An operator of packaging lines needs a synchronous servo motor with a holding brake for its short feed axes, some of them vertical. The axis must not drop when power fails. The machines are hosed down.

The operator runs the lines itself and pays for their repair. Its fitters must be able to change a cable, the shaft seal or the angle sensor on site, without disturbing the motor's bearings.

The motor replaces others on existing machines, so these are given:

- flange 70 mm square, with the 60 mm pilot and 75 mm bolt circle of IEC 60072 FF75, for four M5 bolts
- shaft end 11 x 23 mm, 4 mm key, M4 centre thread
- drive: 90 V between lines, 5 A continuous, 20 A peak; 24 V for the brake; inputs for the usual angle sensors and for winding temperature
- signal cable with a 12-pole M23 plug; power cable of 10 mm with bare cores

The maker is a motor works that winds, machines and assembles at benches. Its bench presses give 10 kN, and new tools are written off over 6,000 motors.

| Need | Target or limit |
|---|---|
| Volume | 2,000 a year |
| Torque | 1.0 N m at stall, 4 N m peak |
| Power and speed | 500 W at 6000 rpm |
| Brake, without power | holds 1.5 N m |
| Load at the middle of the shaft end | 200 N across, with 70 N along |
| Bearing life at that load and 6000 rpm | 20,000 h |
| Protection | IP65 |
| Winding | thermal class F, in air at 40 °C |
| Width x height x length with shaft | 70 x 120 x 265 mm |
| Mass | 3.5 kg |
| Works cost | 260 euros |

The designer's answer:

**What the axis asks of the rotor**

At 6000 rpm, 500 W means 0.8 N m. The motor therefore has to hold 1.0 N m at stall, run at 0.8 N m and give 4 N m briefly. A 3:1 gear would shrink the motor, but the rotor would have to turn at 18,000 rpm, and the gear adds play and oil. The shaft drives directly.

I choose an air gap 32 mm across and a stack 66 mm long. Stall torque then needs a shear of 1.0 / (2π x 0.016² x 0.066) = 9.4 kPa, which is moderate for a motor without a fan. A 40 mm stack would save 26 mm, but needs 33 turns a coil to stay within 5 A. Two 0.60 mm wires a turn would then put 19 mm² of copper into 24 mm² of free slot, which can't be wound. Twenty turns take 11.3 mm².

Eighteen slots and six poles give nine equal coils, three a phase. I estimate 0.605 mWb of useful flux a pole. That gives 4.44 x 50 x 60 x 0.000605 x 0.96 = 7.7 V a phase at 1000 rpm, or 13.4 V between lines: about 0.22 N m per ampere, and 80 V at full speed. The factor 0.96 is the price of turning three magnet rings a third of a slot apart, against cogging.

The stator sheets are 0.5 mm electrical steel, as their flux alternates at 300 Hz. The rotor core's flux is steady, so 66 sheets of 1 mm plain steel serve there.

**Brake inside, angle sensor outside**

A spring-applied brake with a splined disc has play, which a vertical axis shows as a small drop. A permanent-magnet brake carries its armature on a flat spring without play. The bought one is 42 mm across and pulls with 350 N: 350 x 0.0165 x 0.35 = 2.0 N m.

The brake sits between rear bearing and winding, and the angle sensor behind the bearing under its own cover. The other way round, every sensor change would disturb the brake. The sensor is a resolver. An optical encoder resolves finer, but puts electronics into a hot motor.

**Which bearing is fixed**

The 200 N acts 26 mm ahead of the front bearing's middle, and the bearings stand 170.5 mm apart. The front one carries 230 N and the rear one 30 N. I use a 6003 in front and a 6001 behind.

The brake's gap is only 0.2 mm. With the front bearing fixed, the 141 mm of aluminium and steel between it and the brake would differ by 141 x 11e-6 x 60 = 0.09 mm when 60 K warmer. So the rear bearing is fixed, and the front one floats against a 105 N wave washer, which outweighs the 70 N thrust.

The shaft is C45, turned and ground, with a hardened seal track. Brass rings at both ends of the core take the balancing cuts.

**A housing that may let go of its stator**

A cast housing 149 mm long with 1° of draft would grow 2.6 mm a side, and need cores for its screw holes. An extruded 6063 profile has no draft, brings the four tie-screw holes with it and needs a cheap die. The cost aim settles it.

The stator is shrunk in, 0.01 to 0.12 mm tight over the tolerances. At 80 K above room temperature the bore gains 56 x 11e-6 x 80 = 0.05 mm on the steel, so the looser ones let go. Epoxy in two 6 mm grooves covers 2,100 mm² and at 2 MPa holds over 100 N m alone.

Four M4 x 166 tie screws pull the ends together with about 1.5 kN each. Friction at 30 mm radius then carries 6,000 x 0.15 x 0.03 = 27 N m. At this length the screws are made to order: headed, rolled and tempered.

**Castings for the ends**

The rear block holds bearing, brake and resolver, and rises into the terminal box. A separate box on the housing would need a window, a machined face and another seal. Milled from solid, the block would start at 0.8 kg and lose about half as chips, so it is gravity die-cast in A356, as is the front shield. Lid and rear cover have thin walls and no bearing seats; they are pressure die-cast in A380. Dies spread over 6,000 motors suit the cost aim better than repeated milling.

**Leads past the brake**

The phase leads start behind the winding, but the terminal box stands over the brake. A moulded PPS duct shuts in the rear end turns and carries the leads over the brake in an open trough, with the thermistor leads in their own channel. Slot liners, wedges and separators are class F film.

The power cable enters by a gland and ends on a five-pole strip and an earth screw. Six resolver and two thermistor leads go to the M23 socket. All motor leads end in keyed plugs, so ports and resolver come off without soldering.

**Water**

A lip seal closes the shaft, O-rings the spigots and ports, and flat gaskets the lid and cover. Metal pads round the cover and lid screws set the gaskets' squeeze at 20% and earth both pieces.

**An order set by a 32 mm bore**

The front bearing is 35 mm across and the brake 42, so neither passes the stator. The brake and rear bearing go on the open rotor, where feelers set the gap. The housing with its stator is lowered over the rotor, and the front bearing is pressed on by its inner ring. I estimate up to 4.1 kN for that, within the bench press's 10 kN. The force leaves through the shaft's tail, whose end face takes 4,100 / 31.4 = 131 MPa. Then follow block, shield, tie screws, seal, resolver, ports, plugs, cover and lid.

For service, the rear cover and lid give access to the resolver. Its zero is set again with direct current in the winding, the brake released by its 24 V and the shaft uncoupled, so that the rotor can turn to it. The seal comes out from the front once the motor is off the machine. Either job takes the brake's hold from a vertical axis, so before the motor is released for one, its slide must get a locking pin or prop that carries the load first.

**Check**

*Torque:* not shown yet. 5 A gives 1.1 N m cold and 1.1 x 0.923 = 1.02 N m with the magnets 70 K warmer, because they lose about 0.11% per kelvin. Peak likewise falls from 4.4 to about 4.1 N m. A 60 mm stack would give only 0.93 and 3.7 N m when warm, hence the 66 mm. Both torques rest on the estimated flux, without seal drag or saturation. A field calculation must settle them before release, then a measurement on a warm motor; if they fall short, the stack must grow. *Power and speed:* 80 V when cold leaves 10 V for the winding's drop; 500 W is to be tested. *Brake:* met cold, with 2.0 N m against 1.5. Its pull follows the flux squared, which leaves 2.0 x 0.923² = 1.7 N m at 70 K warmer. The maker must confirm its hot torque and its closing time, from which a vertical axis's drop is still to be worked out.

*Bearings:* 20,000 h of fatigue life is met only at the washer's nominal force, with C3 clearance. The rear one is worst, with 175 N along and 30 N across: an equivalent 265 N against a rating of 5.4 kN gives 23,500 h. Some 10 N more thrust uses up that margin, so the washer's tolerance and, shaft up, the rotor's weight must still be added. Grease life is to be tested.

*IP65:* to be tested. *Class F:* the materials suit it. Stall loss is 3 x 5² x 0.39 x 1.31 = 38 W with the winding at 100 °C, and the released brake adds 11 W; the winding's temperature at stall and full speed is to be tested.

*Size:* met, 70 x 105.8 x 243.8 mm against 70 x 120 x 265. *Mass:* estimated at 2.8 to 3.0 kg against 3.5, to be weighed. *Interfaces:* met with a 70 mm flange, 60 mm pilot, four holes for M5 bolts on 75 mm, 11 x 23 mm shaft end with 4 mm key and M4, 12-pole M23 socket and gland for 10 mm cable, though the tie screws' pockets nick the pilot in four places. *Site repairs:* met for cables, seal and resolver. The resolver's nut also clamps the rear bearing's inner ring, which stays on its press fit while the nut is off.

*Cost:* not costed, so parts, labour and tools must be added up against 260 euros before release. The extruded housing, cast ends, plain rotor steel and catalogue bearings serve it. *Volume:* 2,000 a year suits these tools.

Two weak spots stay open until the operator, who pays for repairs, has been asked. Resetting or replacing the brake means pulling the front bearing, which is workshop work. The bonded stator is replaced together with its housing.

design.py (build123d, millimetres) builds the pieces and their assembly, and ends with product, the parts list, where each made piece names the folder of its shop programs. Its other words: bodies: what moves as one, the first standing still; joins: how the copies of a body hold; joints: a tree, each at 0 in the pose drawn; after: joints that move first; stops: copies that meet at the end of a range; cables: drawn only; order: each copy with the way it comes from, and how far; show: about six seconds of the product at work; stands: false if it is held, hung or bolted down; mounted: what a wall, door or bench holds; part_of: the larger machine; in_place: wound, tied or threaded where it sits; carries: the load of its use; yearly: how many are made in a year; spec: the ratings, loads, sizes and flows of such a product; drives: what moves each axis; tolerances: datums, sizes and fits that matter, by piece. Part 1 of 2:

FILE: design.py
"""Synchronous servo motor, 70 mm flange, 1.0 N m at stall, 6000 rpm, with holding brake and resolver."""
from math import copysign, cos, radians, sin, sqrt, tan

from build123d import *


# Pieces on the motor's axis have z along the shaft toward the flange and y up.
# A station (_AT) is the distance along the shaft from the rear face of the block.


def polar(r, angle):
    return r * cos(radians(angle)), r * sin(radians(angle))


def four(x, y):
    return [(x, y), (-x, y), (-x, -y), (x, -y)]


def lean(height, angle):
    return height * tan(radians(angle))


# General
BODY = 64
CORNER_CUT = 6.5
LEAD_IN = 0.5
EDGE_BREAK = 0.3
CAST_DRAFT, CAST_R = 2, 1.5
DIE_DRAFT, CORE_DRAFT = 1.5, 3
CLEAR = {3: 3.4, 4: 4.5}
PITCH = {3: 0.5, 4: 0.7, 8: 1, 20: 1.5}
RUN_OUT = 4  # pitches of drilled hole under a blind thread
GASKET, GASKET_GAP = 1, 0.8  # 50 Shore A, free and squeezed
PAD_D, PAD_ROOM = {3: 5, 4: 6.5}, 0.3  # pads round the screws seat on the block: they set the squeeze and earth lid and cover

# Rear block with terminal box
BLOCK_L = 42
BOX_TOP = 64
BOX_FLOOR = 33
BOX_WALL, PORT_WALL = 3.5, 6
BOX_BOSS_R, BOX_CORNER_R, BOX_FLOOR_R = 5, 3, 1
POST_TOP, EARTH_TOP, POST_R = 50, 44, 3.5  # posts for the terminal strip and the earth screw
PORT_X, PORT_Y, PORT_THREAD = 13.5, 48.5, 20
PORT_DEPTH = 13
REAR_POCKET_D, REAR_POCKET_L = 54, 10
BRAKE_POCKET_D, BRAKE_AT = 51, 26
BRAKE_FLOOR = BRAKE_AT - 0.2  # the brake stands clear of it, so that its screws clamp the fixed bearing
LIP_D = 25  # the shoulder behind the fixed bearing
WINDOW_L, WINDOW_W, WINDOW_AT, WINDOW_FLOOR = 24, 11, 28, 21  # way for the power leads
PASSAGE_D, PASSAGE_X, PASSAGE_AT, PASSAGE_FLOOR = 10, 11, 11.5, 19  # way for the resolver's leads and plug
BUSH_BORE, BUSH_L, BUSH_FLANGE_D, BUSH_FLANGE_T, BUSH_GRIP = 8.5, 7, 11.5, 1, 0.2  # lines that way

# Housing
HOUSING_L = 149
STEP = 7
RIBS = [(6, 10, 2), (13, 17.5, 4), (19.5, 23, 4.5)]  # side grooves: from, to, depth
FIN_R, RIB_R = 0.9, 0.4
RELIEF_L, RELIEF_R = 28, 7
HOUSING_BORE, FRONT_BORE = 56, 55  # H7; the stator stops on the step
RAW_BORE, UNDERCUT_D, UNDERCUT_L = 53.5, 56.4, 1
BOND_ATS, BOND_L = (104, 134), 6  # two grooves, as deep as the undercut, keep the epoxy that bonds the stator
PLATE_L, PLATE_W, PLATE_T, PLATE_R, PLATE_MARGIN = 70, 30, 0.2, 1, 0.5

# Spigots and tie screws
SPIGOT_PLAY, SPIGOT_L, FRONT_SPIGOT_L = 0.01, 6, 7  # the spigots centre both bearings, and so the rotor, in the housing's bore
CORD, CORD_ROOM, GROOVE_W, GROOVE_FROM = 1.5, 1.15, 2, 2  # O-ring grooves
SPIGOT_LANDS = (GROOVE_FROM / 2, GROOVE_FROM + GROOVE_W + LEAD_IN)  # one on each side of the groove
REAR_RING, FRONT_RING = 53, 52
TIES = four(15.5, 28)
TIE_L, TIE_THREAD, TIE_SINK_D, TIE_SINK = 166, 10, 7.5, 4.5
TIE_SHANK, TIE_ROLLED = 3.55, 14  # the shank stays at the rolling diameter

# Front shield, with the pilot and bolt circle of IEC 60072 FF75
FLANGE, FLANGE_T, FLANGE_CUT = 70, 8, 9.5
NECK_L, NECK_R = 5, 1
BOLT_CIRCLE, BOLT_HOLE = 75, 5.5
SPOT_D, SPOT_DEPTH = 9, 0.3
PILOT_D, PILOT_L = 60, 2.5  # j6
RECESS_D, RECESS_SINK = 44, 1  # room for the driven hub; its floor and the seal lie this far behind the shaft's shoulder
SEAL_BORE, SEAL_D, SEAL_W, SEAL_STOP_D, SEAL_GRIP = 15, 24, 5, 20, 0.2  # DIN 3760 seat
SHIELD_WELL_D, SHIELD_WELL_W, SHIELD_WELL_FLOOR = 44.5, 3.5, 5  # ring pocket between bearing boss and spigot
WAVE_D, WAVE_BORE, WAVE_T, WAVE_FREE, WAVE_ROOM, WAVE_SET = 34.5, 29, 0.5, 3.2, 2, 0.2
WAVE_FORCE, THRUST = 105, 70  # N; hot, the washer keeps 90 N, so the rated thrust doesn't lift the shaft off it
BOLT_XY = polar(BOLT_CIRCLE / 2, 45)[0]
BOLTS = four(BOLT_XY, BOLT_XY)
RELIEF_FROM = RIBS[-1][0]
SHIELD_AT = BLOCK_L + HOUSING_L
SHIELD_L = NECK_L + FLANGE_T
FLANGE_AT = SHIELD_AT + SHIELD_L
SEAL_AT = FLANGE_AT - RECESS_SINK
AXIS_HEIGHT = FLANGE / 2

# Rear cover
COVER_LAND, COVER_RIB, COVER_DISC = 12.5, 13.5, 16
DISC_D = 45
LAND_FROM, LAND_HALF = 23.5, 16.5
COVER_SCREWS = four(*polar(65 / 2, 30))
COVER_SLOTS = (-45, -20, -60, -25)  # how the screws' slots stand
COVER_WALL, COVER_BOSS_R = 2.5, 4.5
COVER_SCREW_L, COVER_THREAD = 20, 8.5
DIE_R, DIE_CORNER_R, DIE_EDGE_R = 1, 2, 0.4

# Lid
LID_T, LID_R = 6, 1.5
LID_SCREWS = four(52.5 / 2, 30.5 / 2)
LID_SLOTS = (30, 85, 130, 45)  # how the screws' slots stand
LID_SINK_D, LID_SINK, LID_SINK_R = 9, 3, 0.6
LID_HOLLOW, LID_BOSS_R = 3, 6.5
LID_SCREW_L, LID_THREAD = 10, 8.5

# Ports: M23 x 1 signal socket, and gland for the power cable
PORT_STUB, PORT_COLLAR_D, PORT_COLLAR_L, PORT_HEX_L = 6, 25.5, 2, 4
SOCKET_L, SOCKET_THREAD, SOCKET_PITCH, SOCKET_TURNS = 21.5, 23, 1, 10
PORT_FLATS, PORT_TURN = 24, 30
SOCKET_MOUTH, INSERT_D, INSERT_FACE = 20, 17, 10
PIN_D, PIN_TAIL, PIN_OUT, PIN_COLLAR_D, PIN_COLLAR_L = 1, 8, 7, 2, 3
PINS = [polar(6.5, 90 + 40 * k) for k in range(9)] + [polar(2.5, 90 + 120 * k) for k in range(3)]
HEADER_D, HEADER_L, HEADER_DEPTH = 16, 6, 3.5  # the socket's inner end, which passes through the port's hole
SIGNAL_PLUGS = {"resolver": (3, 2, -2.5), "sensor": (2, 1, 3.5)}  # columns, rows, height over the socket's axis
SIGNAL_PITCH, SIGNAL_PLUG_L, SIGNAL_KEY = 1.5, 6, 1.2
SIGNAL_PLUG_AT = BLOCK_L - PORT_STUB - HEADER_L + HEADER_DEPTH - SIGNAL_PLUG_L
GLAND_L, GLAND_FLATS, GLAND_HEAD_L, GLAND_TURN = 23, 22, 6.5, 20
GLAND_BODY_L, GLAND_BORE = 11.5, 13
GLAND_SEAL_FROM, GLAND_SEAL_L, GLAND_CABLE = 3, 4, 10

# Screw heads: diameter, height, and width and depth of the slot or socket
CHEESE_HEAD = {2.5: (4.5, 1.8, 0.6, 0.7), 3: (5.5, 2, 0.8, 0.9), 4: (7, 2.6, 1.2, 1.2)}
SOCKET_HEAD = {3: (5.5, 3, 2.5, 1.6), 4: (7, 4, 3, 2.2)}

# Ball bearings, DIN 625, 2Z C3 with grease for 150 C: bore, outside, width, shoulder of the inner ring
REAR_BEARING, REAR_BEARING_AT = (12, 28, 8, 17.1), 15  # 6001, fixed
FRONT_BEARING, FRONT_BEARING_AT = (17, 35, 10, 22.8), SHIELD_AT - 6.5  # 6003, floating
FRONT_SEAT_FLOOR = FRONT_BEARING_AT + FRONT_BEARING[2] + WAVE_ROOM - SHIELD_AT
REAR_SHOULDER_AT = REAR_BEARING_AT + REAR_BEARING[2]
BEARING_GAP, BALL_SHARE = 0.1, 0.25

# Resolver, size 15
RESOLVER_D, RESOLVER_L, RESOLVER_BORE = 36.83, 16.1, 10
RESOLVER_SEAT, RESOLVER_AT = RESOLVER_D + 0.02, REAR_POCKET_L + 1  # H7; its depth and the two clamps are as the resolver's maker asks
RESOLVER_GAP_D, RESOLVER_ROTOR_D, RESOLVER_HUB_D, RESOLVER_RIM_D = 22, 21, 14.5, 33
RESOLVER_GROOVE_D, RESOLVER_GROOVE_W, RESOLVER_LAND = 34.4, 2, 2.4
RESOLVER_OUTLET_D, RESOLVER_OUTLET_Y, RESOLVER_TURN = 4.5, 19, -25
RESOLVER_BACK = RESOLVER_AT - RESOLVER_L
CLAMP_ANGLES = (0, 180)
CLAMPS = [polar(44 / 2, angle) for angle in CLAMP_ANGLES]
CLAMP_D, CLAMP_T, CLAMP_FOOT_D, CLAMP_SCREW_L, CLAMP_THREAD = 9, 1.5, 6, 10, 8.5
CLAMP_HOLE, CLAMP_DRAW = 3.2, 0.1
# The nut clamps washer, resolver rotor, sleeve and the fixed bearing's inner ring against the shaft's shoulder
NUT_THREAD, NUT_FLATS, NUT_T = 8, 13, 4  # ISO 4035 M8 x 1
NUT_WASHER = (8.4, 13, 0.8)  # conical spring washer, pressed flat: bore, outside, thickness
SLEEVE_BORE, SLEEVE_D, SLEEVE_L = RESOLVER_BORE + 0.1, 16.5, REAR_BEARING_AT - RESOLVER_AT

# Permanent-magnet brake. The magnet lies between the body, which is the inner pole, and the separate outer pole, and drives 0.32 mWb
# through both pole faces and the armature. The coil's 390 ampere-turns push that flux across the bypass gap instead.
BRAKE_D, BRAKE_BORE, BRAKE_BODY_L, BRAKE_BACK = 42, 23, 22, 7
BRAKE_WELL, POLE_FLOOR, BYPASS_GAP = (28.5, 38.5), 2.5, 0.4
BRAKE_MAGNET = (34, BRAKE_D, 2)  # magnetised along the axis
ARMATURE_T, BRAKE_GAP, BRAKE_SPRING_T = 3, 0.2, 0.3
BRAKE_COIL_L, ARMATURE_PLAY = 10, 0.1
HUB_BORE, HUB_NECK_D, HUB_D, HUB_T, HUB_BOSS_D, HUB_L = 15, 22, 40, 3, 27, 14
SET_SCREW_ANGLES, SET_SCREW_L, SET_SCREW_KEY, SET_SCREW_Z = (210, 330), 6, (2, 2.3), 10.5  # they lock the hub where it gives the gap
RIVET_CIRCLE, RIVET_D, RIVET_HEAD_D, RIVET_HEAD_H = 33, 2.5, 4.5, 1
BRAKE_SCREWS = [polar(36 / 2, angle) for angle in (30, 150, 270)]
BRAKE_SCREW_L, BRAKE_SINK_D, BRAKE_SINK, BRAKE_THREAD = 16, 6, 4.5, 6
OUTER_POLE_AT = BRAKE_AT + BRAKE_BACK + BRAKE_MAGNET[2]
ARMATURE_AT = BRAKE_AT + BRAKE_BODY_L
BRAKE_SPRING_AT = ARMATURE_AT + ARMATURE_T + BRAKE_GAP
HUB_AT = ARMATURE_AT

# Stator: 18 slots, 9 coils of 20 turns that each span three slots, in star; 13.4 V per 1000 rpm, 0.22 N m per A
SHEET, SHEETS, STACK_AT = 0.5, 132, 92
STACK_L = SHEET * SHEETS
STOP_AT = STACK_AT + STACK_L
STATOR_D, STATOR_BORE = HOUSING_BORE + 0.1, 32  # shrink fit; where a hot housing lets go, the epoxy holds it
SLOTS, TOOTH, SLOT_FROM, SLOT_TO, SLOT_MOUTH, SLOT_R = 18, 2.6, 16.8, 24.3, 1.8, 1
SLOT_ANGLE = 360 / SLOTS
WELDS, WELD_NOTCH_R = 6, 1
FILM, WEDGE_LEG, CUFF = 0.35, 3, 2  # the wedge is a channel whose legs lap inside the liner
COILS, COIL_SPAN, END_TURN, END_TURN_D = SLOTS // 2, 3 * SLOT_ANGLE, 15, 51.8
# An end turn leaves its slot outside its neighbour and comes back inside the next one
END_TURN_ROWS = [  # angle, radius, height, tilt, half width along the radius, half width across it
    (0, 21.8, 0, 0, 1.9, 2), (0, 23.2, 3, 0, 1.9, 2.3), (3, 24, 7, 35, 1.9, 2.8), (11, 24.2, 9.5, 70, 1.9, 3.3),
    (21, 23.8, 10.4, 88, 1.9, 3.5), (30, 21.7, 10.5, 90, 1.9, 3.5), (39, 19.7, 10.3, 95, 1.9, 3.5), (48, 19.5, 9.3, 112, 1.9, 3.2),
    (57, 19.5, 6.8, 148, 1.9, 2.5), (60, 19.6, 3, 180, 1.9, 2), (60, 19.8, 0, 180, 1.9, 1.7)]
CROWN_R = END_TURN_ROWS[5][1]
CROWN_AT = STACK_AT - END_TURN
FIRST_COIL = 40  # the three phase leads leave at the top
SEPARATOR_W, SEPARATOR_H, SEPARATOR_R = 12, 8, 21.1  # film between the end turns of two phases, where they cross
CROSSINGS = (SLOT_ANGLE / 2, COIL_SPAN - SLOT_ANGLE / 2)
TAPE_T = 0.3  # round the front end turns
SENSED = range(COILS - 3, COILS)  # the coils at the star point, one of each phase, carry a thermistor
BEAD_D, BEAD_L, BEAD_DEPTH = 2, 6, 5
BEAD_ANGLE, BEAD_R = END_TURN_ROWS[4][:2]
BEAD_AT = CROWN_AT + BEAD_DEPTH - BEAD_L

# Rotor: 6 poles in three rings, each a third of a slot further round
CORE_D, CORE_BORE, POLES = 25, 16.15, 6
CORE_SHEET = 1  # the core's flux is steady, so thick sheets serve
CORE_SHEETS = round(STACK_L / CORE_SHEET)
MAGNET_T, MAGNET_ARC, MAGNET_RINGS, BAND_T = 2.7, 50, 3, 0.3
MAGNETS, MAGNET_L = POLES * MAGNET_RINGS, STACK_L / MAGNET_RINGS
RING_D, REAR_RING_BORE, FRONT_RING_BORE, RING_L = 30, 16, 20, 6  # balance rings

# Shaft; its end is DIN 748 11 k6 x 23 with a DIN 332 centre thread M4
SHAFT_END_D, SHAFT_END_L, SHAFT_END_THREAD, CENTRE_D, TAIL_AT = 11, 23, 10, 6, -13.5
TAIL_CENTRE_D = 3
REAR_JOURNAL_D, FRONT_JOURNAL_D = REAR_BEARING[0] + 0.01, FRONT_BEARING[0] + 0.01  # k6
RING_PRESS, RING_PLAY = 0.05, 0.2  # a balance ring slides along the shaft to its ground seat, and stays tight there when hot
CORE_SEAT_D, COLLAR_D = REAR_RING_BORE + RING_PRESS, FRONT_RING_BORE + RING_PRESS
REAR_FREE_D, FRONT_FREE_D = REAR_RING_BORE - RING_PLAY, FRONT_RING_BORE - RING_PLAY
SLIP = 0.02
RESOLVER_JOURNAL_D = RESOLVER_BORE - 0.01  # g6, for the run-out that the resolver's maker allows
THREAD_RELIEF_D, THREAD_RELIEF_W = 6.5, 2
THREAD_END_AT = RESOLVER_BACK + THREAD_RELIEF_W
NOSE_AT = FLANGE_AT + SHAFT_END_L
COLLAR_AT = STOP_AT
SHAFT_STEPS = [  # diameter, and the station at which it ends
    (NUT_THREAD, THREAD_END_AT), (RESOLVER_JOURNAL_D, REAR_BEARING_AT + LEAD_IN), (REAR_JOURNAL_D, REAR_SHOULDER_AT),
    (HUB_BORE - SLIP, HUB_AT + HUB_L + 2), (REAR_FREE_D, STACK_AT - RING_L - 1), (CORE_SEAT_D, COLLAR_AT), (COLLAR_D, COLLAR_AT + RING_L + 1),
    (FRONT_FREE_D, FRONT_BEARING_AT), (FRONT_JOURNAL_D, FRONT_BEARING_AT + FRONT_BEARING[2] + LEAD_IN), (SEAL_BORE, FLANGE_AT), (SHAFT_END_D, NOSE_AT)]
KEYS = {  # DIN 6885 A: width, length, height of the keyway's floor, station
    "output": (4, 16, SHAFT_END_D / 2 - 2.5, FLANGE_AT + SHAFT_END_L / 2),
    "core": (5, 56, REAR_RING_BORE / 2 - 3, STACK_AT + STACK_L / 2),
    "hub": (5, 12, HUB_BORE / 2 - 3, HUB_AT + HUB_L / 2),
    "resolver": (3, 8, RESOLVER_BORE / 2 - 1.8, RESOLVER_AT - 6)}
KEY_TOP_ROOM = 0.3
KEY_PRESS = {"output": 0.02, "core": 0, "hub": 0, "resolver": 0}  # keyways P9 and N9

# Terminal strip (U, V, W, brake plus, brake minus) along the rear wall, its entries toward the gland, and earth screw
TERMINALS, TERMINAL_PITCH, TERMINAL_W, TERMINAL_L, TERMINAL_H, TERMINAL_BORE = 5, 7.5, 5.5, 7, 5, 3
TAB_W, TAB_T, TAB_L, TAB_DROP, TAB_LEG = 4.8, 0.8, 6.5, 8, 3  # DIN 46244 tabs, which point forward under the strip
STRIP_AT, STRIP_W, STRIP_H, STRIP_BED, STRIP_EAR = 9.5, 9, 11, 3, 6.5
STRIP_FOOT_AT, STRIP_FOOT_W, APRON_L = 14.5, 6, 35  # the apron shrouds the legs of the tabs
TAB_AT, TAB_Y = STRIP_AT - TERMINAL_L / 2 + TAB_LEG, POST_TOP - TAB_DROP
STRIP_L = TERMINALS * TERMINAL_PITCH + TERMINAL_PITCH - TERMINAL_W
STRIP_SCREWS = [side * (STRIP_L + STRIP_EAR) / 2 for side in (-1, 1)]
TERMINAL_XS = [(k - TERMINALS // 2) * TERMINAL_PITCH for k in range(TERMINALS)]
STRIP_SCREW_L, STRIP_THREAD = 8, 6
POWER_PLUGS = {"phase": (TERMINAL_XS[:3], 2), "brake": (TERMINAL_XS[3:], -2)}  # its tabs, and how far above them its key stands
POWER_PLUG_L, POWER_PLUG_H, POWER_PLUG_GAP, PEG_D, PEG_L = 11, 7, 1, 1.5, 7
EARTH_X, EARTH_AT, EARTH_SCREW_L, EARTH_THREAD = -23, 23.5, 8, 8
WASHER, SPRING_WASHER = (4.3, 9, 0.8), (4.3, 9, 0.5)  # ISO 7089, and DIN 137 pressed flat: bore, outside, thickness

# Leads: diameters, and where they lie across the window
PHASE_D, LINK_D, SENSOR_D, SIGNAL_D, LEAD_BEND = 2, 1.2, 1, 0.8, 6  # over their sleeves
PHASE_XS, SENSOR_XS, BRAKE_LEAD_XS = (-0.5, -3, -5.5), (4, 5.5), (7.5, 9)
LINK_R, LINK_ASIDE = 19.5, 2.5  # links between the coils

# Lead duct: a cap that shuts in the rear end turns and their links, and an open trough that carries the leads over the brake to the window
DUCT_WALL, DUCT_WEB, DUCT_DRAFT, DUCT_AT = 1, 1.5, 0.6, 60  # walls at their tips; the station is the cap's floor
DUCT_D, SKIRT_D, TROUGH_D, DUCT_BORE = 54, 34.5, 45, 33  # middles of the walls, and the hole for the rotor
DUCT_FLAT = 0.7  # the outer wall is set in underneath, between two end turns, so that the gate's vestige clears the housing's bore
DUCT_BACK = BLOCK_L + SPIGOT_L + 0.8  # the block's spigot backs the duct, and so the stator
TROUGH_AT = WINDOW_AT + WINDOW_W / 2
RAIL_ANGLES, RAIL_R, RAIL_H = (66, 86, 114), 23.5, 3.1  # the trough's sides, and the wall between sensor and phase leads


def octagon(size, cut, z=0, r=0):
    """A square with cut corners."""
    with BuildSketch(Plane.XY.offset(z)) as sketch:
        Rectangle(size, size)
        chamfer(sketch.vertices(), cut)
        if r:
            fillet(sketch.vertices(), r)
    return sketch.sketch


def half_section(*corners):
    """What is revolved about z, from (diameter, z) corners."""
    with BuildSketch(Plane.XZ) as sketch:
        with BuildLine():
            Polyline(*[(d / 2, z) for d, z in corners], close=True)
        make_face()
    return sketch.sketch


def drill_depth(d, thread):
    return thread + RUN_OUT * PITCH[d]


def tapped_hole(d, thread):
    """The room of a blind tapped hole that goes down from z = 0."""
    core, depth = d - PITCH[d], drill_depth(d, thread)
    with BuildPart() as hole:
        revolve(half_section((0, 0), (d, 0), (d, -thread), (core, -thread), (core, -depth), (0, -depth - lean(core / 2, 31))), Axis.Z)
    return hole.part


def housing_section(bore):
    """The extruded profile: flat top and bottom, stepped corners, ribbed sides."""
    with BuildSketch() as sketch:
        Rectangle(BODY, BODY)
        with Locations(*four(BODY / 2, BODY / 2)):
            Rectangle(2 * STEP, 2 * STEP, mode=Mode.SUBTRACT)
        for low, high, depth in RIBS:
            with Locations(*four(BODY / 2, (low + high) / 2)):
                Rectangle(2 * depth, high - low, mode=Mode.SUBTRACT)
        corners = sketch.vertices()
        ribs = [v for v in corners if abs(v.X) > BODY / 2 - RIB_R and abs(v.Y) < RIBS[1][1] - RIB_R]
        others = [Vector(v) for v in corners if v not in ribs]
        fillet(ribs, RIB_R)
        fillet([v for v in sketch.vertices() if Vector(v) in others], FIN_R)
        Circle(bore / 2, mode=Mode.SUBTRACT)
        with Locations(*TIES):
            Circle(CLEAR[4] / 2, mode=Mode.SUBTRACT)
    return sketch.sketch


def reliefs():
    """Room for the heads of the four flange bolts."""
    size = BODY / 2
    with BuildSketch() as sketch:
        with Locations(*four(RELIEF_FROM + size / 2, RELIEF_FROM + size / 2)):
            RectangleRounded(size, size, RELIEF_R)
    return sketch.sketch


def bore_corners():
    """(diameter, z) through the housing from the rear: stator seat with its bond grooves, undercut, shoulder, seat of the front spigot."""
    stop, ramp = STOP_AT - BLOCK_L, UNDERCUT_L / 2
    grooves = [(d, at - BLOCK_L + z) for at in BOND_ATS
               for d, z in ((HOUSING_BORE, -ramp), (UNDERCUT_D, 0), (UNDERCUT_D, BOND_L), (HOUSING_BORE, BOND_L + ramp))]
    return [(HOUSING_BORE + 2 * LEAD_IN, 0), (HOUSING_BORE, LEAD_IN), *grooves, (HOUSING_BORE, stop - UNDERCUT_L), (UNDERCUT_D, stop - ramp),
            (UNDERCUT_D, stop), (FRONT_BORE, stop), (FRONT_BORE, HOUSING_L - LEAD_IN), (FRONT_BORE + 2 * LEAD_IN, HOUSING_L)]


def make_housing():
    with BuildPart() as housing:
        extrude(housing_section(RAW_BORE), HOUSING_L)
        revolve(half_section((0, 0), *bore_corners(), (0, HOUSING_L)), Axis.Z, mode=Mode.SUBTRACT)
        extrude(Plane.XY.offset(HOUSING_L) * reliefs(), -RELIEF_L, mode=Mode.SUBTRACT)
    return housing.part


def neck_section():
    with BuildSketch() as sketch:
        Rectangle(BODY, BODY)
        add(reliefs(), mode=Mode.SUBTRACT)
        fillet([v for v in sketch.vertices() if max(abs(v.X), abs(v.Y)) > BODY / 2 - NECK_R], NECK_R)
    return sketch.sketch


def shield_body():
    """Flange and neck as they leave the die."""
    with BuildPart() as body:
        extrude(octagon(FLANGE, FLANGE_CUT, SHIELD_L, NECK_R), -FLANGE_T, taper=CAST_DRAFT)
        extrude(neck_section(), NECK_L)
        draft(body.faces().filter_by(lambda f: 0.1 < f.center().Z < NECK_L - 0.1), Plane.XY, -CAST_DRAFT)
        fillet(body.faces().filter_by(Plane.XY).sort_by(Axis.Z)[1].inner_wires()[0].edges(), NECK_R)
    return body.part


def shield_well():
    depth = SHIELD_WELL_FLOOR + FRONT_SPIGOT_L + 2
    mouth = SHIELD_WELL_W + 2 * lean(depth, CORE_DRAFT)
    with BuildPart() as well:
        revolve(half_section((SHIELD_WELL_D - mouth, SHIELD_WELL_FLOOR - depth), (SHIELD_WELL_D + mouth, SHIELD_WELL_FLOOR - depth),
                             (SHIELD_WELL_D + SHIELD_WELL_W, SHIELD_WELL_FLOOR), (SHIELD_WELL_D - SHIELD_WELL_W, SHIELD_WELL_FLOOR)), Axis.Z)
        fillet(well.faces().sort_by(Axis.Z)[-1].edges(), CAST_R)
    return well.part


def make_front_shield():
    seat, floor, nose, recess = FRONT_BEARING[1], FRONT_SEAT_FLOOR, SHIELD_L + PILOT_L, SEAL_AT - SHIELD_AT
    with BuildPart() as shield:
        add(shield_body())
        revolve(half_section((0, 0), *[(d, -z) for d, z in spigot_corners(FRONT_BORE, FRONT_SPIGOT_L)], (0, -FRONT_SPIGOT_L)), Axis.Z)
        revolve(half_section((0, SHIELD_L), (PILOT_D, SHIELD_L), (PILOT_D, nose - LEAD_IN), (PILOT_D - 2 * LEAD_IN, nose), (0, nose)), Axis.Z)
        # bearing seat H6 from behind, hub recess and seal seat H8 from the front
        revolve(half_section((0, -FRONT_SPIGOT_L), (seat + 2 * LEAD_IN, -FRONT_SPIGOT_L), (seat, LEAD_IN - FRONT_SPIGOT_L), (seat, floor),
                             (SEAL_STOP_D, floor), (SEAL_STOP_D, recess - SEAL_W), (SEAL_D, recess - SEAL_W), (SEAL_D, recess - LEAD_IN),
                             (SEAL_D + 2 * LEAD_IN, recess), (RECESS_D, recess), (RECESS_D, nose - LEAD_IN), (RECESS_D + 2 * LEAD_IN, nose),
                             (0, nose)), Axis.Z, mode=Mode.SUBTRACT)
        add(shield_well(), mode=Mode.SUBTRACT)
        with Locations(-Plane.XY.offset(NECK_L)), Locations(*BOLTS):
            CounterBoreHole(BOLT_HOLE / 2, SPOT_D / 2, SPOT_DEPTH)
        with Locations(Plane.XY.offset(nose)), Locations(*TIES):
            CounterBoreHole(CLEAR[4] / 2, TIE_SINK_D / 2, PILOT_L + TIE_SINK)
    return shield.part


def spigot_sizes(bore):
    """The diameters of a spigot and of its O-ring groove."""
    return bore - SPIGOT_PLAY, bore - 2 * CORD_ROOM


def spigot_corners(bore, length):
    """(diameter, z) from the shoulder, past the O-ring groove, to the lead-in."""
    d, groove = spigot_sizes(bore)
    return [(d, 0), (d, GROOVE_FROM), (groove, GROOVE_FROM), (groove, GROOVE_FROM + GROOVE_W),
            (d, GROOVE_FROM + GROOVE_W), (d, length - LEAD_IN), (d - 2 * LEAD_IN, length)]


def box_plane(height):
    """Level in the terminal box, about the middle of the lid; its y points to the rear."""
    return Plane((0, height, BLOCK_L / 2), x_dir=(1, 0, 0), z_dir=(0, 1, 0))


def box_mouth():
    with BuildSketch() as sketch:
        with Locations((0, (PORT_WALL - BOX_WALL) / 2)):
            Rectangle(BODY - 2 * BOX_WALL, BLOCK_L - BOX_WALL - PORT_WALL)
        add(corner_bosses(BOX_BOSS_R), mode=Mode.SUBTRACT)
    return rounded(sketch.sketch, BOX_CORNER_R)


def corner_bosses(r):
    """The metal round the four lid screws, run out to the walls."""
    x, y = LID_SCREWS[0]
    with BuildSketch() as sketch:
        with Locations(*four(x + r, y + r)):
            RectangleRounded(4 * r, 4 * r, r)
    return sketch.sketch


def rounded(outline, r):
    """The outline with its outward corners rounded."""
    with BuildSketch() as sketch:
        add(outline)
        offset(amount=-r)
        offset(amount=r)
    return sketch.sketch


def box_well(floor):
    """What the posts that stand on this floor leave of the box's mouth."""
    size = 6 * POST_R
    with BuildSketch() as sketch:
        add(box_mouth())
        with Locations(*[(x + copysign(size / 2 - POST_R, x), BLOCK_L / 2 - STRIP_FOOT_AT + size / 2 - POST_R) for x in STRIP_SCREWS]):
            RectangleRounded(size, size, POST_R, mode=Mode.SUBTRACT)
        if floor < EARTH_TOP:
            with Locations((EARTH_X - POST_R, BLOCK_L / 2 - EARTH_AT)):
                SlotOverall(4 * POST_R, 2 * POST_R, mode=Mode.SUBTRACT)
    return rounded(sketch.sketch, BOX_CORNER_R - LEAD_IN)


def box_room():
    """The cast hollow of the terminal box."""
    with BuildPart() as room:
        for outline, floor in ((box_mouth(), POST_TOP), (box_well(EARTH_TOP), EARTH_TOP), (box_well(BOX_FLOOR), BOX_FLOOR)):
            with BuildPart() as level:
                extrude(box_plane(BOX_TOP) * outline, floor - BOX_TOP, taper=CAST_DRAFT)
                if floor == BOX_FLOOR:
                    fillet(level.faces().sort_by(Axis.Y)[0].edges(), BOX_FLOOR_R)
    return room.part


def block_corners():
    x = BODY / 2
    return [(-x, BOX_TOP), (-x, CORNER_CUT - x), (CORNER_CUT - x, -x), (x - CORNER_CUT, -x), (x, CORNER_CUT - x), (x, BOX_TOP)]


def make_rear_block():
    seat, end = REAR_BEARING[1], BLOCK_L + SPIGOT_L
    with BuildPart() as block:
        with BuildSketch():
            Polygon(*block_corners(), align=None)
        extrude(amount=BLOCK_L)
        chamfer(block.edges().filter_by(Plane.XY).filter_by(lambda e: e.center().Y < BOX_TOP - 1), LEAD_IN)
        revolve(half_section((0, BLOCK_L), *[(d, BLOCK_L + z) for d, z in spigot_corners(HOUSING_BORE, SPIGOT_L)], (0, end)), Axis.Z)
        # resolver pocket and seat, shoulder, bearing seat H6, brake pocket
        revolve(half_section((0, 0), (REAR_POCKET_D, 0), (REAR_POCKET_D, REAR_POCKET_L), (RESOLVER_SEAT + 2 * EDGE_BREAK, REAR_POCKET_L),
                             (RESOLVER_SEAT, REAR_POCKET_L + EDGE_BREAK), (RESOLVER_SEAT, RESOLVER_AT), (LIP_D, RESOLVER_AT),
                             (LIP_D, REAR_BEARING_AT), (seat, REAR_BEARING_AT), (seat, BRAKE_FLOOR - LEAD_IN),
                             (seat + 2 * LEAD_IN, BRAKE_FLOOR), (BRAKE_POCKET_D, BRAKE_FLOOR), (BRAKE_POCKET_D, end - LEAD_IN),
                             (BRAKE_POCKET_D + 2 * LEAD_IN, end), (0, end)), Axis.Z, mode=Mode.SUBTRACT)
        add(box_room(), mode=Mode.SUBTRACT)
        with BuildSketch(box_plane(WINDOW_FLOOR)), Locations((0, BLOCK_L / 2 - WINDOW_AT)):
            SlotOverall(WINDOW_L, WINDOW_W)
        with BuildSketch(box_plane(PASSAGE_FLOOR)), Locations((PASSAGE_X, BLOCK_L / 2 - PASSAGE_AT)):
            Circle(PASSAGE_D / 2)
        extrude(amount=BOX_TOP - BOX_FLOOR, mode=Mode.SUBTRACT)
        with BuildSketch(Plane.XY.offset(BLOCK_L)), Locations((PORT_X, PORT_Y), (-PORT_X, PORT_Y)):
            Circle(PORT_THREAD / 2)  # M20 x 1.5, EN 60423
        extrude(amount=-PORT_DEPTH, mode=Mode.SUBTRACT)
        with Locations(*[Location((x, y, REAR_POCKET_L), (180, 0, 0)) for x, y in BRAKE_SCREWS]):
            CounterBoreHole(CLEAR[3] / 2, BRAKE_SINK_D / 2, BRAKE_SINK, BRAKE_AT - REAR_POCKET_L)
        for places, d, thread in (
            ([Location((x, y, BLOCK_L)) for x, y in TIES], 4, TIE_THREAD),
            ([Location((x, y, 0), (180, 0, 0)) for x, y in COVER_SCREWS], 3, COVER_THREAD),
            ([Location((x, y, REAR_POCKET_L), (180, 0, 0)) for x, y in CLAMPS], 3, CLAMP_THREAD),
            ([box_plane(BOX_TOP).location * Pos(x, y) for x, y in LID_SCREWS], 4, LID_THREAD),
            ([Location((x, POST_TOP, STRIP_FOOT_AT), (-90, 0, 0)) for x in STRIP_SCREWS], 3, STRIP_THREAD),
            ([Location((EARTH_X, EARTH_TOP, EARTH_AT), (-90, 0, 0))], 4, EARTH_THREAD),
        ):
            hole = tapped_hole(d, thread)
            with Locations(*places):
                add(hole, mode=Mode.SUBTRACT)
    return block.part


def cover_mouth():
    x, y = COVER_SCREWS[0]
    with BuildSketch() as sketch:
        add(octagon(BODY, CORNER_CUT))
        offset(amount=-COVER_WALL, kind=Kind.INTERSECTION)
        with Locations(*four(x + COVER_BOSS_R, y)):
            SlotOverall(4 * COVER_BOSS_R, 2 * COVER_BOSS_R, mode=Mode.SUBTRACT)
    return rounded(sketch.sketch, DIE_CORNER_R)


def cover_casting():
    """The cover without its machined pads and holes; z runs outward from the joint face."""
    reach = BODY / 2 - LAND_FROM + COVER_WALL
    with BuildPart() as hollow:
        extrude(cover_mouth(), COVER_LAND - COVER_WALL, taper=CORE_DRAFT)
        fillet(hollow.faces().sort_by(Axis.Z)[-1].edges(), DIE_R)
        with BuildSketch(Plane.XY.offset(COVER_LAND - COVER_WALL)):
            Circle(DISC_D / 2 - COVER_WALL)
        extrude(amount=COVER_DISC - COVER_LAND, taper=2 * CORE_DRAFT)
        fillet(hollow.faces().sort_by(Axis.Z)[-1].edges(), DIE_R)
    with BuildPart() as land:
        with BuildSketch(Plane.XY.offset(COVER_RIB)) as outline:
            Polygon((LAND_FROM, LAND_HALF), (LAND_FROM, -LAND_HALF), (LAND_FROM + reach, -LAND_HALF - reach),
                    (LAND_FROM + reach, LAND_HALF + reach), align=None)
            fillet(outline.vertices().group_by(Axis.X)[0], DIE_CORNER_R)
        extrude(amount=COVER_LAND - COVER_RIB, taper=3 * CORE_DRAFT)
    with BuildPart() as cover:
        extrude(octagon(BODY, CORNER_CUT, r=DIE_R), COVER_RIB, taper=DIE_DRAFT)
        fillet(cover.faces().sort_by(Axis.Z)[-1].edges(), DIE_EDGE_R)
        with PolarLocations(0, 4):
            add(land.part, mode=Mode.SUBTRACT)
        with BuildSketch(Plane.XY.offset(COVER_RIB)):
            Circle(DISC_D / 2)
        extrude(amount=COVER_DISC - COVER_RIB, taper=CORE_DRAFT)
        fillet(cover.faces().sort_by(Axis.Z)[-1].edges(), DIE_EDGE_R)
        add(hollow.part, mode=Mode.SUBTRACT)
    return cover.part


def make_rear_cover():
    with BuildPart() as cover:
        add(cover_casting())
        with BuildSketch(), Locations(*COVER_SCREWS):
            Circle(PAD_D[3] / 2)
        extrude(amount=-GASKET_GAP)
        with Locations(*COVER_SCREWS):
            Hole(CLEAR[3] / 2)
    return cover.part


def lid_outline():
    with BuildSketch() as sketch:
        RectangleRounded(BODY, BLOCK_L, LID_R)
    return sketch.sketch


def lid_mouth():
    with BuildSketch() as sketch:
        Rectangle(BODY - 2 * BOX_WALL, BLOCK_L - 2 * BOX_WALL)
        add(corner_bosses(LID_BOSS_R), mode=Mode.SUBTRACT)
    return rounded(sketch.sketch, DIE_CORNER_R)


def lid_casting():
    """The lid without its machined pads and holes; z runs up from the joint face."""
    with BuildPart() as hollow:
        extrude(lid_mouth(), LID_HOLLOW, taper=2 * CORE_DRAFT)
        fillet(hollow.faces().sort_by(Axis.Z)[-1].edges(), DIE_R)
    with BuildPart() as lid:
        extrude(lid_outline(), LID_T, taper=CAST_DRAFT)
        fillet(lid.faces().sort_by(Axis.Z)[-1].edges(), DIE_EDGE_R)
        add(hollow.part, mode=Mode.SUBTRACT)
        with BuildSketch(Plane.XY.offset(LID_T)), Locations(*LID_SCREWS):
            Circle(LID_SINK_D / 2)
        extrude(amount=-LID_SINK, taper=2 * CORE_DRAFT, mode=Mode.SUBTRACT)
        fillet(lid.edges(Select.LAST).filter_by(GeomType.CIRCLE).group_by(Axis.Z)[0], LID_SINK_R)
    return lid.part


def make_lid():
    with BuildPart() as lid:
        add(lid_casting())
        with BuildSketch(), Locations(*LID_SCREWS):
            Circle(PAD_D[4] / 2)
        extrude(amount=-GASKET_GAP)
        with Locations(*LID_SCREWS):
            Hole(CLEAR[4] / 2)
    return lid.part


def make_cover_gasket():
    with BuildPart() as gasket:
        extrude(octagon(BODY, CORNER_CUT, r=DIE_R), GASKET)
        Hole(REAR_POCKET_D / 2)
        with Locations(*COVER_SCREWS):
            Hole((PAD_D[3] + PAD_ROOM) / 2)
    return gasket.part


def make_lid_gasket():
    with BuildPart() as gasket:
        extrude(lid_outline(), GASKET)
        extrude(box_mouth(), GASKET, mode=Mode.SUBTRACT)
        with Locations(*LID_SCREWS):
            Hole((PAD_D[4] + PAD_ROOM) / 2)
    return gasket.part


def make_rating_plate():
    with BuildPart() as plate:
        with BuildSketch():
            RectangleRounded(PLATE_W, PLATE_L, PLATE_R)
        extrude(amount=PLATE_T)
    return plate.part


def duct_root(tip):
    """The thickness, at the cap's floor, of a wall that ends at this station."""
    return DUCT_WALL + 2 * lean(abs(tip - DUCT_AT), DUCT_DRAFT)


def duct_wall(d, tip):
    """The section of a round wall that runs, with its draft, from the cap's floor to this station."""
    root = duct_root(tip)
    return half_section((d - root, DUCT_AT), (d + root, DUCT_AT), (d + DUCT_WALL, tip), (d - DUCT_WALL, tip))


def flatted_cone(root_d, tip_d, tip):
    """From the cap's floor to this station, with the gate's flat along its underside."""
    with BuildPart() as cone:
        revolve(half_section((0, DUCT_AT), (root_d, DUCT_AT), (tip_d, tip), (0, tip)), Axis.Z)
        flat = half_section((root_d - 2 * DUCT_FLAT, DUCT_AT), (HOUSING_BORE, DUCT_AT), (HOUSING_BORE, tip), (tip_d - 2 * DUCT_FLAT, tip))
        extrude(flat.rotate(Axis.Z, -90), DUCT_D / 2, both=True, mode=Mode.SUBTRACT)
    return cone.part


def duct_rim(tip):
    """The outer wall, as thick at the flat as elsewhere."""
    root = duct_root(tip)
    with BuildPart() as rim:
        add(flatted_cone(DUCT_D + root, DUCT_D + DUCT_WALL, tip))
        add(flatted_cone(DUCT_D - root, DUCT_D - DUCT_WALL, tip), mode=Mode.SUBTRACT)
    return rim.part


def make_lead_duct():
    """Its rim is bonded to the stator's yoke."""
    first, _, last = RAIL_ANGLES
    with BuildPart() as duct:
        with BuildSketch(Plane.XY.offset(DUCT_AT)):
            Circle(DUCT_D / 2)
            with Locations((0, DUCT_FLAT - DUCT_D)):
                Rectangle(DUCT_D, DUCT_D, mode=Mode.SUBTRACT)
        extrude(amount=-DUCT_WEB)
        add(duct_rim(DUCT_BACK))
        with BuildSketch(Plane.XY.offset(DUCT_AT)):
            Polygon((0, 0), polar(DUCT_D, first), polar(DUCT_D, last), align=None)
        extrude(amount=DUCT_BACK - DUCT_AT, taper=-2 * DUCT_DRAFT, mode=Mode.SUBTRACT)
        with BuildSketch(Plane.XY.offset(DUCT_AT)):
            Circle(TROUGH_D / 2)
        extrude(amount=-DUCT_WEB)
        with Locations((0, 0, DUCT_AT)):
            Hole(DUCT_BORE / 2)
        add(duct_rim(STACK_AT))
        revolve(duct_wall(SKIRT_D, CROWN_AT - 1), Axis.Z)
        revolve(duct_wall(TROUGH_D, TROUGH_AT).rotate(Axis.Z, first), Axis.Z, last - first)
        with BuildSketch(Plane.XY.offset(TROUGH_AT)), Locations(*[Location(polar(RAIL_R, angle), angle) for angle in RAIL_ANGLES]):
            Rectangle(RAIL_H, DUCT_WALL)
        extrude(amount=DUCT_AT - TROUGH_AT, taper=-DUCT_DRAFT)
    return duct.part


def make_lead_bush():
    """z = 0 is the underside of its flange."""
    with BuildPart() as bush:
        revolve(half_section((BUSH_BORE, -BUSH_L), (PASSAGE_D - BUSH_GRIP, -BUSH_L), (PASSAGE_D + BUSH_GRIP, 1 - BUSH_L), (PASSAGE_D + BUSH_GRIP, 0),
                             (BUSH_FLANGE_D, 0), (BUSH_FLANGE_D, BUSH_FLANGE_T), (BUSH_BORE, BUSH_FLANGE_T)), Axis.Z)
    return bush.part


def port_foot():
    """The M20 x 1.5 stub of a port, and the collar that holds its O-ring."""
    return half_section((0, -PORT_STUB), (PORT_THREAD - 2 * LEAD_IN, -PORT_STUB), (PORT_THREAD, LEAD_IN - PORT_STUB), (PORT_THREAD, CORD_ROOM),
                        (PORT_THREAD + 2 * GROOVE_W, CORD_ROOM), (PORT_THREAD + 2 * GROOVE_W, 0), (PORT_COLLAR_D, 0),
                        (PORT_COLLAR_D, PORT_COLLAR_L), (0, PORT_COLLAR_L))


def crests(d, pitch, start, count):
    """(diameter, z) along a thread that lies open to view."""
    return [corner for k in range(count) for corner in
            ((d - pitch, start + k * pitch), (d, start + (k + 0.4) * pitch), (d, start + (k + 0.6) * pitch))] + [(d - pitch, start + count * pitch)]


def hexagon(flats, z, height):
    """A hexagon with its corners turned off at both faces."""
    corners, drop = 1.12 * flats, lean(0.06 * flats, 30)
    with BuildPart() as nut:
        with BuildSketch(Plane.XY.offset(z)):
            RegularPolygon(flats / 2, 6, major_radius=False)
        extrude(amount=height)
        revolve(half_section((0, z), (0.98 * flats, z), (corners, z + drop), (corners, z + height - drop), (0.98 * flats, z + height),
                             (0, z + height)), Axis.Z, mode=Mode.INTERSECT)
    return nut.part


def insert_bead():
    """Holds the socket's insert in its shell."""
    return Pos(0, 0, PORT_COLLAR_L) * make_ring(INSERT_D - 2 * LEAD_IN, INSERT_D + 2 * LEAD_IN, PORT_COLLAR_L)


def make_socket_shell():
    with BuildPart() as shell:
        revolve(port_foot(), Axis.Z)
        add(hexagon(PORT_FLATS, PORT_COLLAR_L, PORT_HEX_L), rotation=(0, 0, PORT_TURN))
        revolve(half_section((0, PORT_COLLAR_L), (SOCKET_THREAD - SOCKET_PITCH, PORT_COLLAR_L),
                             *crests(SOCKET_THREAD, SOCKET_PITCH, SOCKET_L - SOCKET_TURNS * SOCKET_PITCH, SOCKET_TURNS), (0, SOCKET_L)), Axis.Z)
        with Locations((0, 0, SOCKET_L)):
            CounterBoreHole(INSERT_D / 2, SOCKET_MOUTH / 2, SOCKET_L - INSERT_FACE)
        add(insert_bead(), mode=Mode.SUBTRACT)
        with BuildSketch(Plane.XY.offset(INSERT_FACE)), Locations((0, SOCKET_MOUTH / 2)):
            Rectangle(2 * PIN_D, PIN_D)  # key for the plug, in line with pin 1
        extrude(amount=PIN_OUT)
    return shell.part


def make_socket_insert():
    with BuildPart() as insert:
        with BuildSketch(Plane.XY.offset(-PORT_STUB)):
            Circle(INSERT_D / 2)
            with Locations(*PINS):
                Circle(PIN_D / 2, mode=Mode.SUBTRACT)
        extrude(amount=PORT_STUB + INSERT_FACE)
        add(insert_bead())
        with Locations(*PINS):
            Cylinder(PIN_COLLAR_D / 2, PIN_COLLAR_L, mode=Mode.SUBTRACT)
    return insert.part

def make_socket_contact():
    with BuildPart() as pin:
        with BuildSketch(Plane.XY.offset(-PIN_TAIL)):
            Circle(PIN_D / 2)
        extrude(amount=PIN_TAIL + INSERT_FACE + PIN_OUT)
        chamfer(pin.edges().sort_by(Axis.Z)[-1], EDGE_BREAK)
        Cylinder(PIN_COLLAR_D / 2, PIN_COLLAR_L)
    return pin.part


def signal_plug_outline(name):
    """With the rib that keys it."""
    columns, rows, y = SIGNAL_PLUGS[name]
    with BuildSketch() as sketch:
        with Locations((0, y)):
            Rectangle((columns + 1) * SIGNAL_PITCH, (rows + 1) * SIGNAL_PITCH)
        with Locations((0, y + (rows + 1) * SIGNAL_PITCH / 2)):
            Rectangle(SIGNAL_KEY, SIGNAL_KEY)
    return sketch.sketch


def make_socket_header():
    # It leads the pins on to two keyed cavities; its contacts are left out
    with BuildPart() as header:
        with BuildSketch(Plane.XY.offset(-PORT_STUB)):
            Circle(HEADER_D / 2)
        extrude(amount=-HEADER_L)
        with Locations((0, 0, -PORT_STUB)), Locations(*PINS):
            Hole(PIN_D / 2, PIN_TAIL - PORT_STUB)
        for name in SIGNAL_PLUGS:
            extrude(Plane.XY.offset(-PORT_STUB - HEADER_L) * signal_plug_outline(name), HEADER_DEPTH, mode=Mode.SUBTRACT)
    return header.part


def make_signal_plug(name):
    """z = 0 is where its leads enter."""
    with BuildPart() as plug:
        extrude(signal_plug_outline(name), SIGNAL_PLUG_L)
    return plug.part


def make_gland_body():
    with BuildPart() as body:
        revolve(port_foot(), Axis.Z)
        add(hexagon(GLAND_FLATS, PORT_COLLAR_L, GLAND_BODY_L - PORT_COLLAR_L))  # a socket spanner passes beside the signal socket
        with Locations((0, 0, GLAND_BODY_L)):
            CounterBoreHole(GLAND_BORE / 2, PORT_THREAD / 2, GLAND_BODY_L - GLAND_SEAL_FROM)
    return body.part


def make_gland_seal():
    """Its skin is pierced when the power cable is fitted."""
    with BuildPart() as seal:
        with BuildSketch(Plane.XY.offset(GLAND_SEAL_FROM)):
            Circle(PORT_THREAD / 2)
        extrude(amount=GLAND_SEAL_L)
        with Locations((0, 0, GLAND_SEAL_FROM + GLAND_SEAL_L)):
            Hole(GLAND_CABLE / 2, GLAND_SEAL_L - 1)
    return seal.part


def make_gland_cap():
    start, head = GLAND_SEAL_FROM + GLAND_SEAL_L, GLAND_L - GLAND_HEAD_L
    turns = int((head - GLAND_BODY_L) / PITCH[PORT_THREAD])
    with BuildPart() as cap:
        revolve(half_section((0, start), (PORT_THREAD, start), (PORT_THREAD, GLAND_BODY_L),
                             *crests(PORT_THREAD, PITCH[PORT_THREAD], head - turns * PITCH[PORT_THREAD], turns), (0, head)), Axis.Z)
        add(hexagon(GLAND_FLATS, head, GLAND_HEAD_L))
        with Locations((0, 0, GLAND_L)):
            CounterSinkHole(GLAND_BORE / 2, GLAND_BORE / 2 + 2)
    return cap.part


def make_slotted_screw(d, length):
    """ISO 1207 cheese head."""
    head_d, head_h, slot_w, slot_depth = CHEESE_HEAD[d]
    with BuildPart() as screw:
        revolve(half_section((0, -length), (d - PITCH[d], -length), (d, PITCH[d] / 2 - length), (d, 0), (head_d, 0), (head_d, head_h), (0, head_h)), Axis.Z)
        fillet(screw.edges().filter_by(GeomType.CIRCLE).sort_by(Axis.Z)[-1], d / 8)
        with Locations((0, 0, head_h)):
            Box(head_d + 1, slot_w, 2 * slot_depth, mode=Mode.SUBTRACT)
    return screw.part


def make_socket_screw(d, length):
    """ISO 4762."""
    head_d, head_h, key, key_depth = SOCKET_HEAD[d]
    with BuildPart() as screw:
        revolve(half_section((0, -length), (d - PITCH[d], -length), (d, PITCH[d] / 2 - length), (d, 0), (head_d, 0),
                             (head_d, head_h - EDGE_BREAK), (head_d - 2 * EDGE_BREAK, head_h), (0, head_h)), Axis.Z)
        with BuildSketch(Plane.XY.offset(head_h)):
            RegularPolygon(key / 2, 6, major_radius=False)
        extrude(amount=-key_depth, mode=Mode.SUBTRACT)
    return screw.part


def make_tie_screw():
    with BuildPart() as screw:
        add(make_socket_screw(4, TIE_L))
        revolve(half_section((TIE_SHANK, 0), (CLEAR[4], 0), (CLEAR[4], TIE_ROLLED - TIE_L), (TIE_SHANK, TIE_ROLLED - TIE_L)), Axis.Z, mode=Mode.SUBTRACT)
    return screw.part


def make_ring(bore, outside, length):
    with BuildPart() as ring:
        with BuildSketch():
            Circle(outside / 2)
            Circle(bore / 2, mode=Mode.SUBTRACT)
        extrude(amount=length)
    return ring.part


def make_set_screw():
    """ISO 4026 M4."""
    key, key_depth = SET_SCREW_KEY
    with BuildPart() as screw:
        with BuildSketch():
            Circle(4 / 2)
        extrude(amount=-SET_SCREW_L)
        chamfer(screw.edges().sort_by(Axis.Z)[0], LEAD_IN)
        with BuildSketch():
            RegularPolygon(key / 2, 6, major_radius=False)
        extrude(amount=-key_depth, mode=Mode.SUBTRACT)
    return screw.part


def make_o_ring(bore):
    with BuildPart() as ring:
        Torus((bore + CORD) / 2, CORD / 2)
    return ring.part


def slot_half_width(x):
    """Between teeth with parallel flanks."""
    return lean(x, SLOT_ANGLE / 2) - TOOTH / 2 / cos(radians(SLOT_ANGLE / 2))


def slot_section(start=SLOT_FROM, inset=0):
    """One slot along +x, from start outward."""
    side, end = inset / cos(radians(SLOT_ANGLE / 2)), SLOT_TO - inset
    near, far = slot_half_width(start) - side, slot_half_width(end) - side
    with BuildSketch() as sketch:
        Polygon((start, near), (start, -near), (end, -far), (end, far), align=None)
        fillet(sketch.vertices().group_by(Axis.X)[-1], SLOT_R - inset)
    return sketch.sketch


def wedge_section(inset=0):
    """The wedge's outside, or what lies this far within it."""
    start, end, side = SLOT_FROM + inset, SLOT_FROM + WEDGE_LEG, (FILM + inset) / cos(radians(SLOT_ANGLE / 2))
    near, far = slot_half_width(start) - side, slot_half_width(end) - side
    with BuildSketch() as sketch:
        Polygon((start, near), (start, -near), (end, -far), (end, far), align=None)
        fillet(sketch.vertices().group_by(Axis.X)[0], 2 * FILM - inset)
    return sketch.sketch


def make_stator_sheet():
    slot = slot_section()
    with BuildPart() as sheet:
        with BuildSketch():
            Circle(STATOR_D / 2)
            Circle(STATOR_BORE / 2, mode=Mode.SUBTRACT)
            with PolarLocations(0, SLOTS):
                add(slot, mode=Mode.SUBTRACT)
            with PolarLocations(STATOR_BORE / 2, SLOTS):
                Rectangle(2 * SLOT_MOUTH, SLOT_MOUTH, mode=Mode.SUBTRACT)
            with PolarLocations(STATOR_D / 2, WELDS, SLOT_ANGLE / 2):
                Circle(WELD_NOTCH_R, mode=Mode.SUBTRACT)
        extrude(amount=SHEET)
    return sheet.part


def make_slot_liner():
    with BuildPart() as liner:
        extrude(slot_section(), STACK_L + 2 * CUFF)
        extrude(slot_section(inset=FILM), STACK_L + 2 * CUFF, mode=Mode.SUBTRACT)
    return liner.part


def make_slot_wedge():
    with BuildPart() as wedge:
        extrude(wedge_section(), STACK_L + 2 * CUFF)
        extrude(wedge_section(FILM), STACK_L + 2 * CUFF, mode=Mode.SUBTRACT)
    return wedge.part


def make_phase_separator():
    with BuildPart() as separator:
        with BuildSketch():
            RectangleRounded(SEPARATOR_W, SEPARATOR_H, LEAD_IN)
        extrude(amount=FILM)
    return separator.part


def separator_plane(angle, end=1):
    """Where two end turns cross, from the middle of the stack; end: 1 in front, -1 behind."""
    return Plane((*polar(SEPARATOR_R, angle), end * (STACK_L / 2 + END_TURN - SEPARATOR_H / 2)), x_dir=polar(1, angle + 90), z_dir=polar(1, angle))


def make_coil():
    """Two sides in their slots, and two end turns that are pressed to size, and onto the separators; z = 0 is the middle of the stack."""
    # The 40 strands are one solid, drawn slimmer than the bundle where it leaves the slots
    half = STACK_L / 2 + CUFF
    with BuildPart() as coil:
        for angle, r, height, tilt, across, along in END_TURN_ROWS:
            out, onward = Vector(*polar(1, angle)), Vector(*polar(1, angle + 90))
            up, over = polar(1, tilt)
            with BuildSketch(Plane(out * r + (0, 0, half + height), x_dir=out, z_dir=onward * over + (0, 0, up))):
                Ellipse(across, along)
        loft()
        split(bisect_by=Plane.XY.offset(STACK_L / 2 + END_TURN), keep=Keep.BOTTOM)
        add(Pos(0, 0, half) * make_ring(END_TURN_D, HOUSING_BORE, END_TURN), mode=Mode.SUBTRACT)
        with BuildSketch(*map(separator_plane, CROSSINGS)):
            Rectangle(SEPARATOR_W, SEPARATOR_H)
        extrude(amount=FILM, mode=Mode.SUBTRACT)
        for angle in (0, COIL_SPAN):
            extrude((wedge_section(FILM) + slot_section(SLOT_FROM + WEDGE_LEG, FILM)).rotate(Axis.Z, angle), half)
        mirror(about=Plane.XY)
    return coil.part


def make_sensed_coil():
    """The strands of its rear end turn close round a thermistor."""
    with BuildPart() as coil:
        add(make_coil())
        with Locations((*polar(BEAD_R, BEAD_ANGLE), -STACK_L / 2 - END_TURN)):
            Cylinder(BEAD_D / 2, 2 * BEAD_DEPTH, mode=Mode.SUBTRACT)
    return coil.part


def make_thermistor():
    """z = 0 is where its leads leave."""
    with BuildPart() as sensor:
        with BuildSketch():
            Circle(BEAD_D / 2)
        extrude(amount=BEAD_L)
        fillet(sensor.edges().sort_by(Axis.Z)[-1], LEAD_IN)
    return sensor.part


def key_outline(name, y):
    """A keyway in the shaft, seen from above, at the height y."""
    width, length, _, at = KEYS[name]
    with BuildSketch(Plane((0, y, at), x_dir=(0, 0, 1), z_dir=(0, 1, 0))) as sketch:
        SlotOverall(length, width - KEY_PRESS[name])
    return sketch.sketch


def hub_keyway(name):
    width, _, floor, _ = KEYS[name]
    with BuildSketch() as sketch:
        Rectangle(width + SLIP, floor + width + KEY_TOP_ROOM, align=(Align.CENTER, Align.MIN))
    return sketch.sketch


def make_key(name):
    width, length, _, _ = KEYS[name]
    with BuildPart() as key:
        with BuildSketch():
            SlotOverall(length, width, rotation=90)
        extrude(amount=width)
    return key.part


def shaft_corners(steps=SHAFT_STEPS):
    """(diameter, station) from tail to nose; each seat has a lead-in."""
    corners = [(steps[0][0] - 2 * LEAD_IN, TAIL_AT), (steps[0][0], TAIL_AT + LEAD_IN)]
    for (d, at), (onward, _) in zip(steps, steps[1:]):
        low, high = sorted((d, onward))
        if high - low < 1:
            rise = [(low, at), (high, at + copysign(1, onward - d))]
        else:
            rise = [(low, at), (high - 2 * EDGE_BREAK, at), (high, at + copysign(EDGE_BREAK, onward - d))]
        corners += rise if onward > d else rise[::-1]
    return corners + [(steps[-1][0], NOSE_AT - LEAD_IN), (steps[-1][0] - 2 * LEAD_IN, NOSE_AT)]


def make_shaft():
    with BuildPart() as shaft:
        revolve(half_section((0, TAIL_AT + lean(TAIL_CENTRE_D / 2, 60)), (TAIL_CENTRE_D, TAIL_AT), *shaft_corners(), (0, NOSE_AT)), Axis.Z)
        add(Pos(0, 0, RESOLVER_BACK) * make_ring(THREAD_RELIEF_D, RESOLVER_BORE, THREAD_RELIEF_W), mode=Mode.SUBTRACT)
        for name, (width, _, floor, _) in KEYS.items():
            extrude(key_outline(name, floor), width, mode=Mode.SUBTRACT)
        centre_thread = tapped_hole(4, SHAFT_END_THREAD)
        with Locations((0, 0, NOSE_AT)):
            add(centre_thread, mode=Mode.SUBTRACT)
            CounterSinkHole(4 / 2, CENTRE_D / 2, SHAFT_END_THREAD, 60)
    return shaft.part


def make_rotor_sheet():
    with BuildPart() as sheet:
        add(make_ring(CORE_BORE, CORE_D, CORE_SHEET))
        extrude(hub_keyway("core"), CORE_SHEET, mode=Mode.SUBTRACT)
    return sheet.part


def chamfered_ring(bore, outside, length):
    with BuildPart() as ring:
        add(make_ring(bore, outside, length))
        chamfer(ring.edges().filter_by(GeomType.CIRCLE), EDGE_BREAK)
    return ring.part


def make_rear_balance_ring():
    return chamfered_ring(REAR_RING_BORE, RING_D, RING_L)


def make_front_balance_ring():
    return chamfered_ring(FRONT_RING_BORE, RING_D, RING_L)


def make_magnet():
    outside = CORE_D + 2 * MAGNET_T
    with BuildPart() as magnet:
        revolve(half_section((CORE_D, 0), (outside, 0), (outside, MAGNET_L), (CORE_D, MAGNET_L)), Axis.Z, MAGNET_ARC)
    return magnet.part


def make_spacer_sleeve():
    return chamfered_ring(SLEEVE_BORE, SLEEVE_D, SLEEVE_L)


def ball_track(bore, outside, play=0):
    """The ring that the balls sweep."""
    with BuildPart() as track:
        Torus((bore + outside) / 4, (BALL_SHARE * (outside - bore) + play) / 2)
    return track.part


def make_inner_ring(bore, outside, width, shoulder):
    with BuildPart() as ring:
        add(make_ring(bore, shoulder, width))
        chamfer(ring.edges().filter_by(GeomType.CIRCLE).group_by(SortBy.RADIUS)[0], EDGE_BREAK)
        add(Pos(0, 0, width / 2) * ball_track(bore, outside, BEARING_GAP), mode=Mode.SUBTRACT)
    return ring.part


def make_outer_ring(bore, outside, width, shoulder):
    # The balls and both shields are one solid with it
    rim = outside - (shoulder - bore)
    with BuildPart() as ring:
        add(make_ring(shoulder + BEARING_GAP, outside, width))
        chamfer(ring.edges().filter_by(GeomType.CIRCLE).group_by(SortBy.RADIUS)[-1], EDGE_BREAK)
        with Locations((0, 0, 0), (0, 0, width)):
            Cylinder(rim / 2, 2 * EDGE_BREAK, mode=Mode.SUBTRACT)
        add(Pos(0, 0, width / 2) * ball_track(bore, outside))
    return ring.part
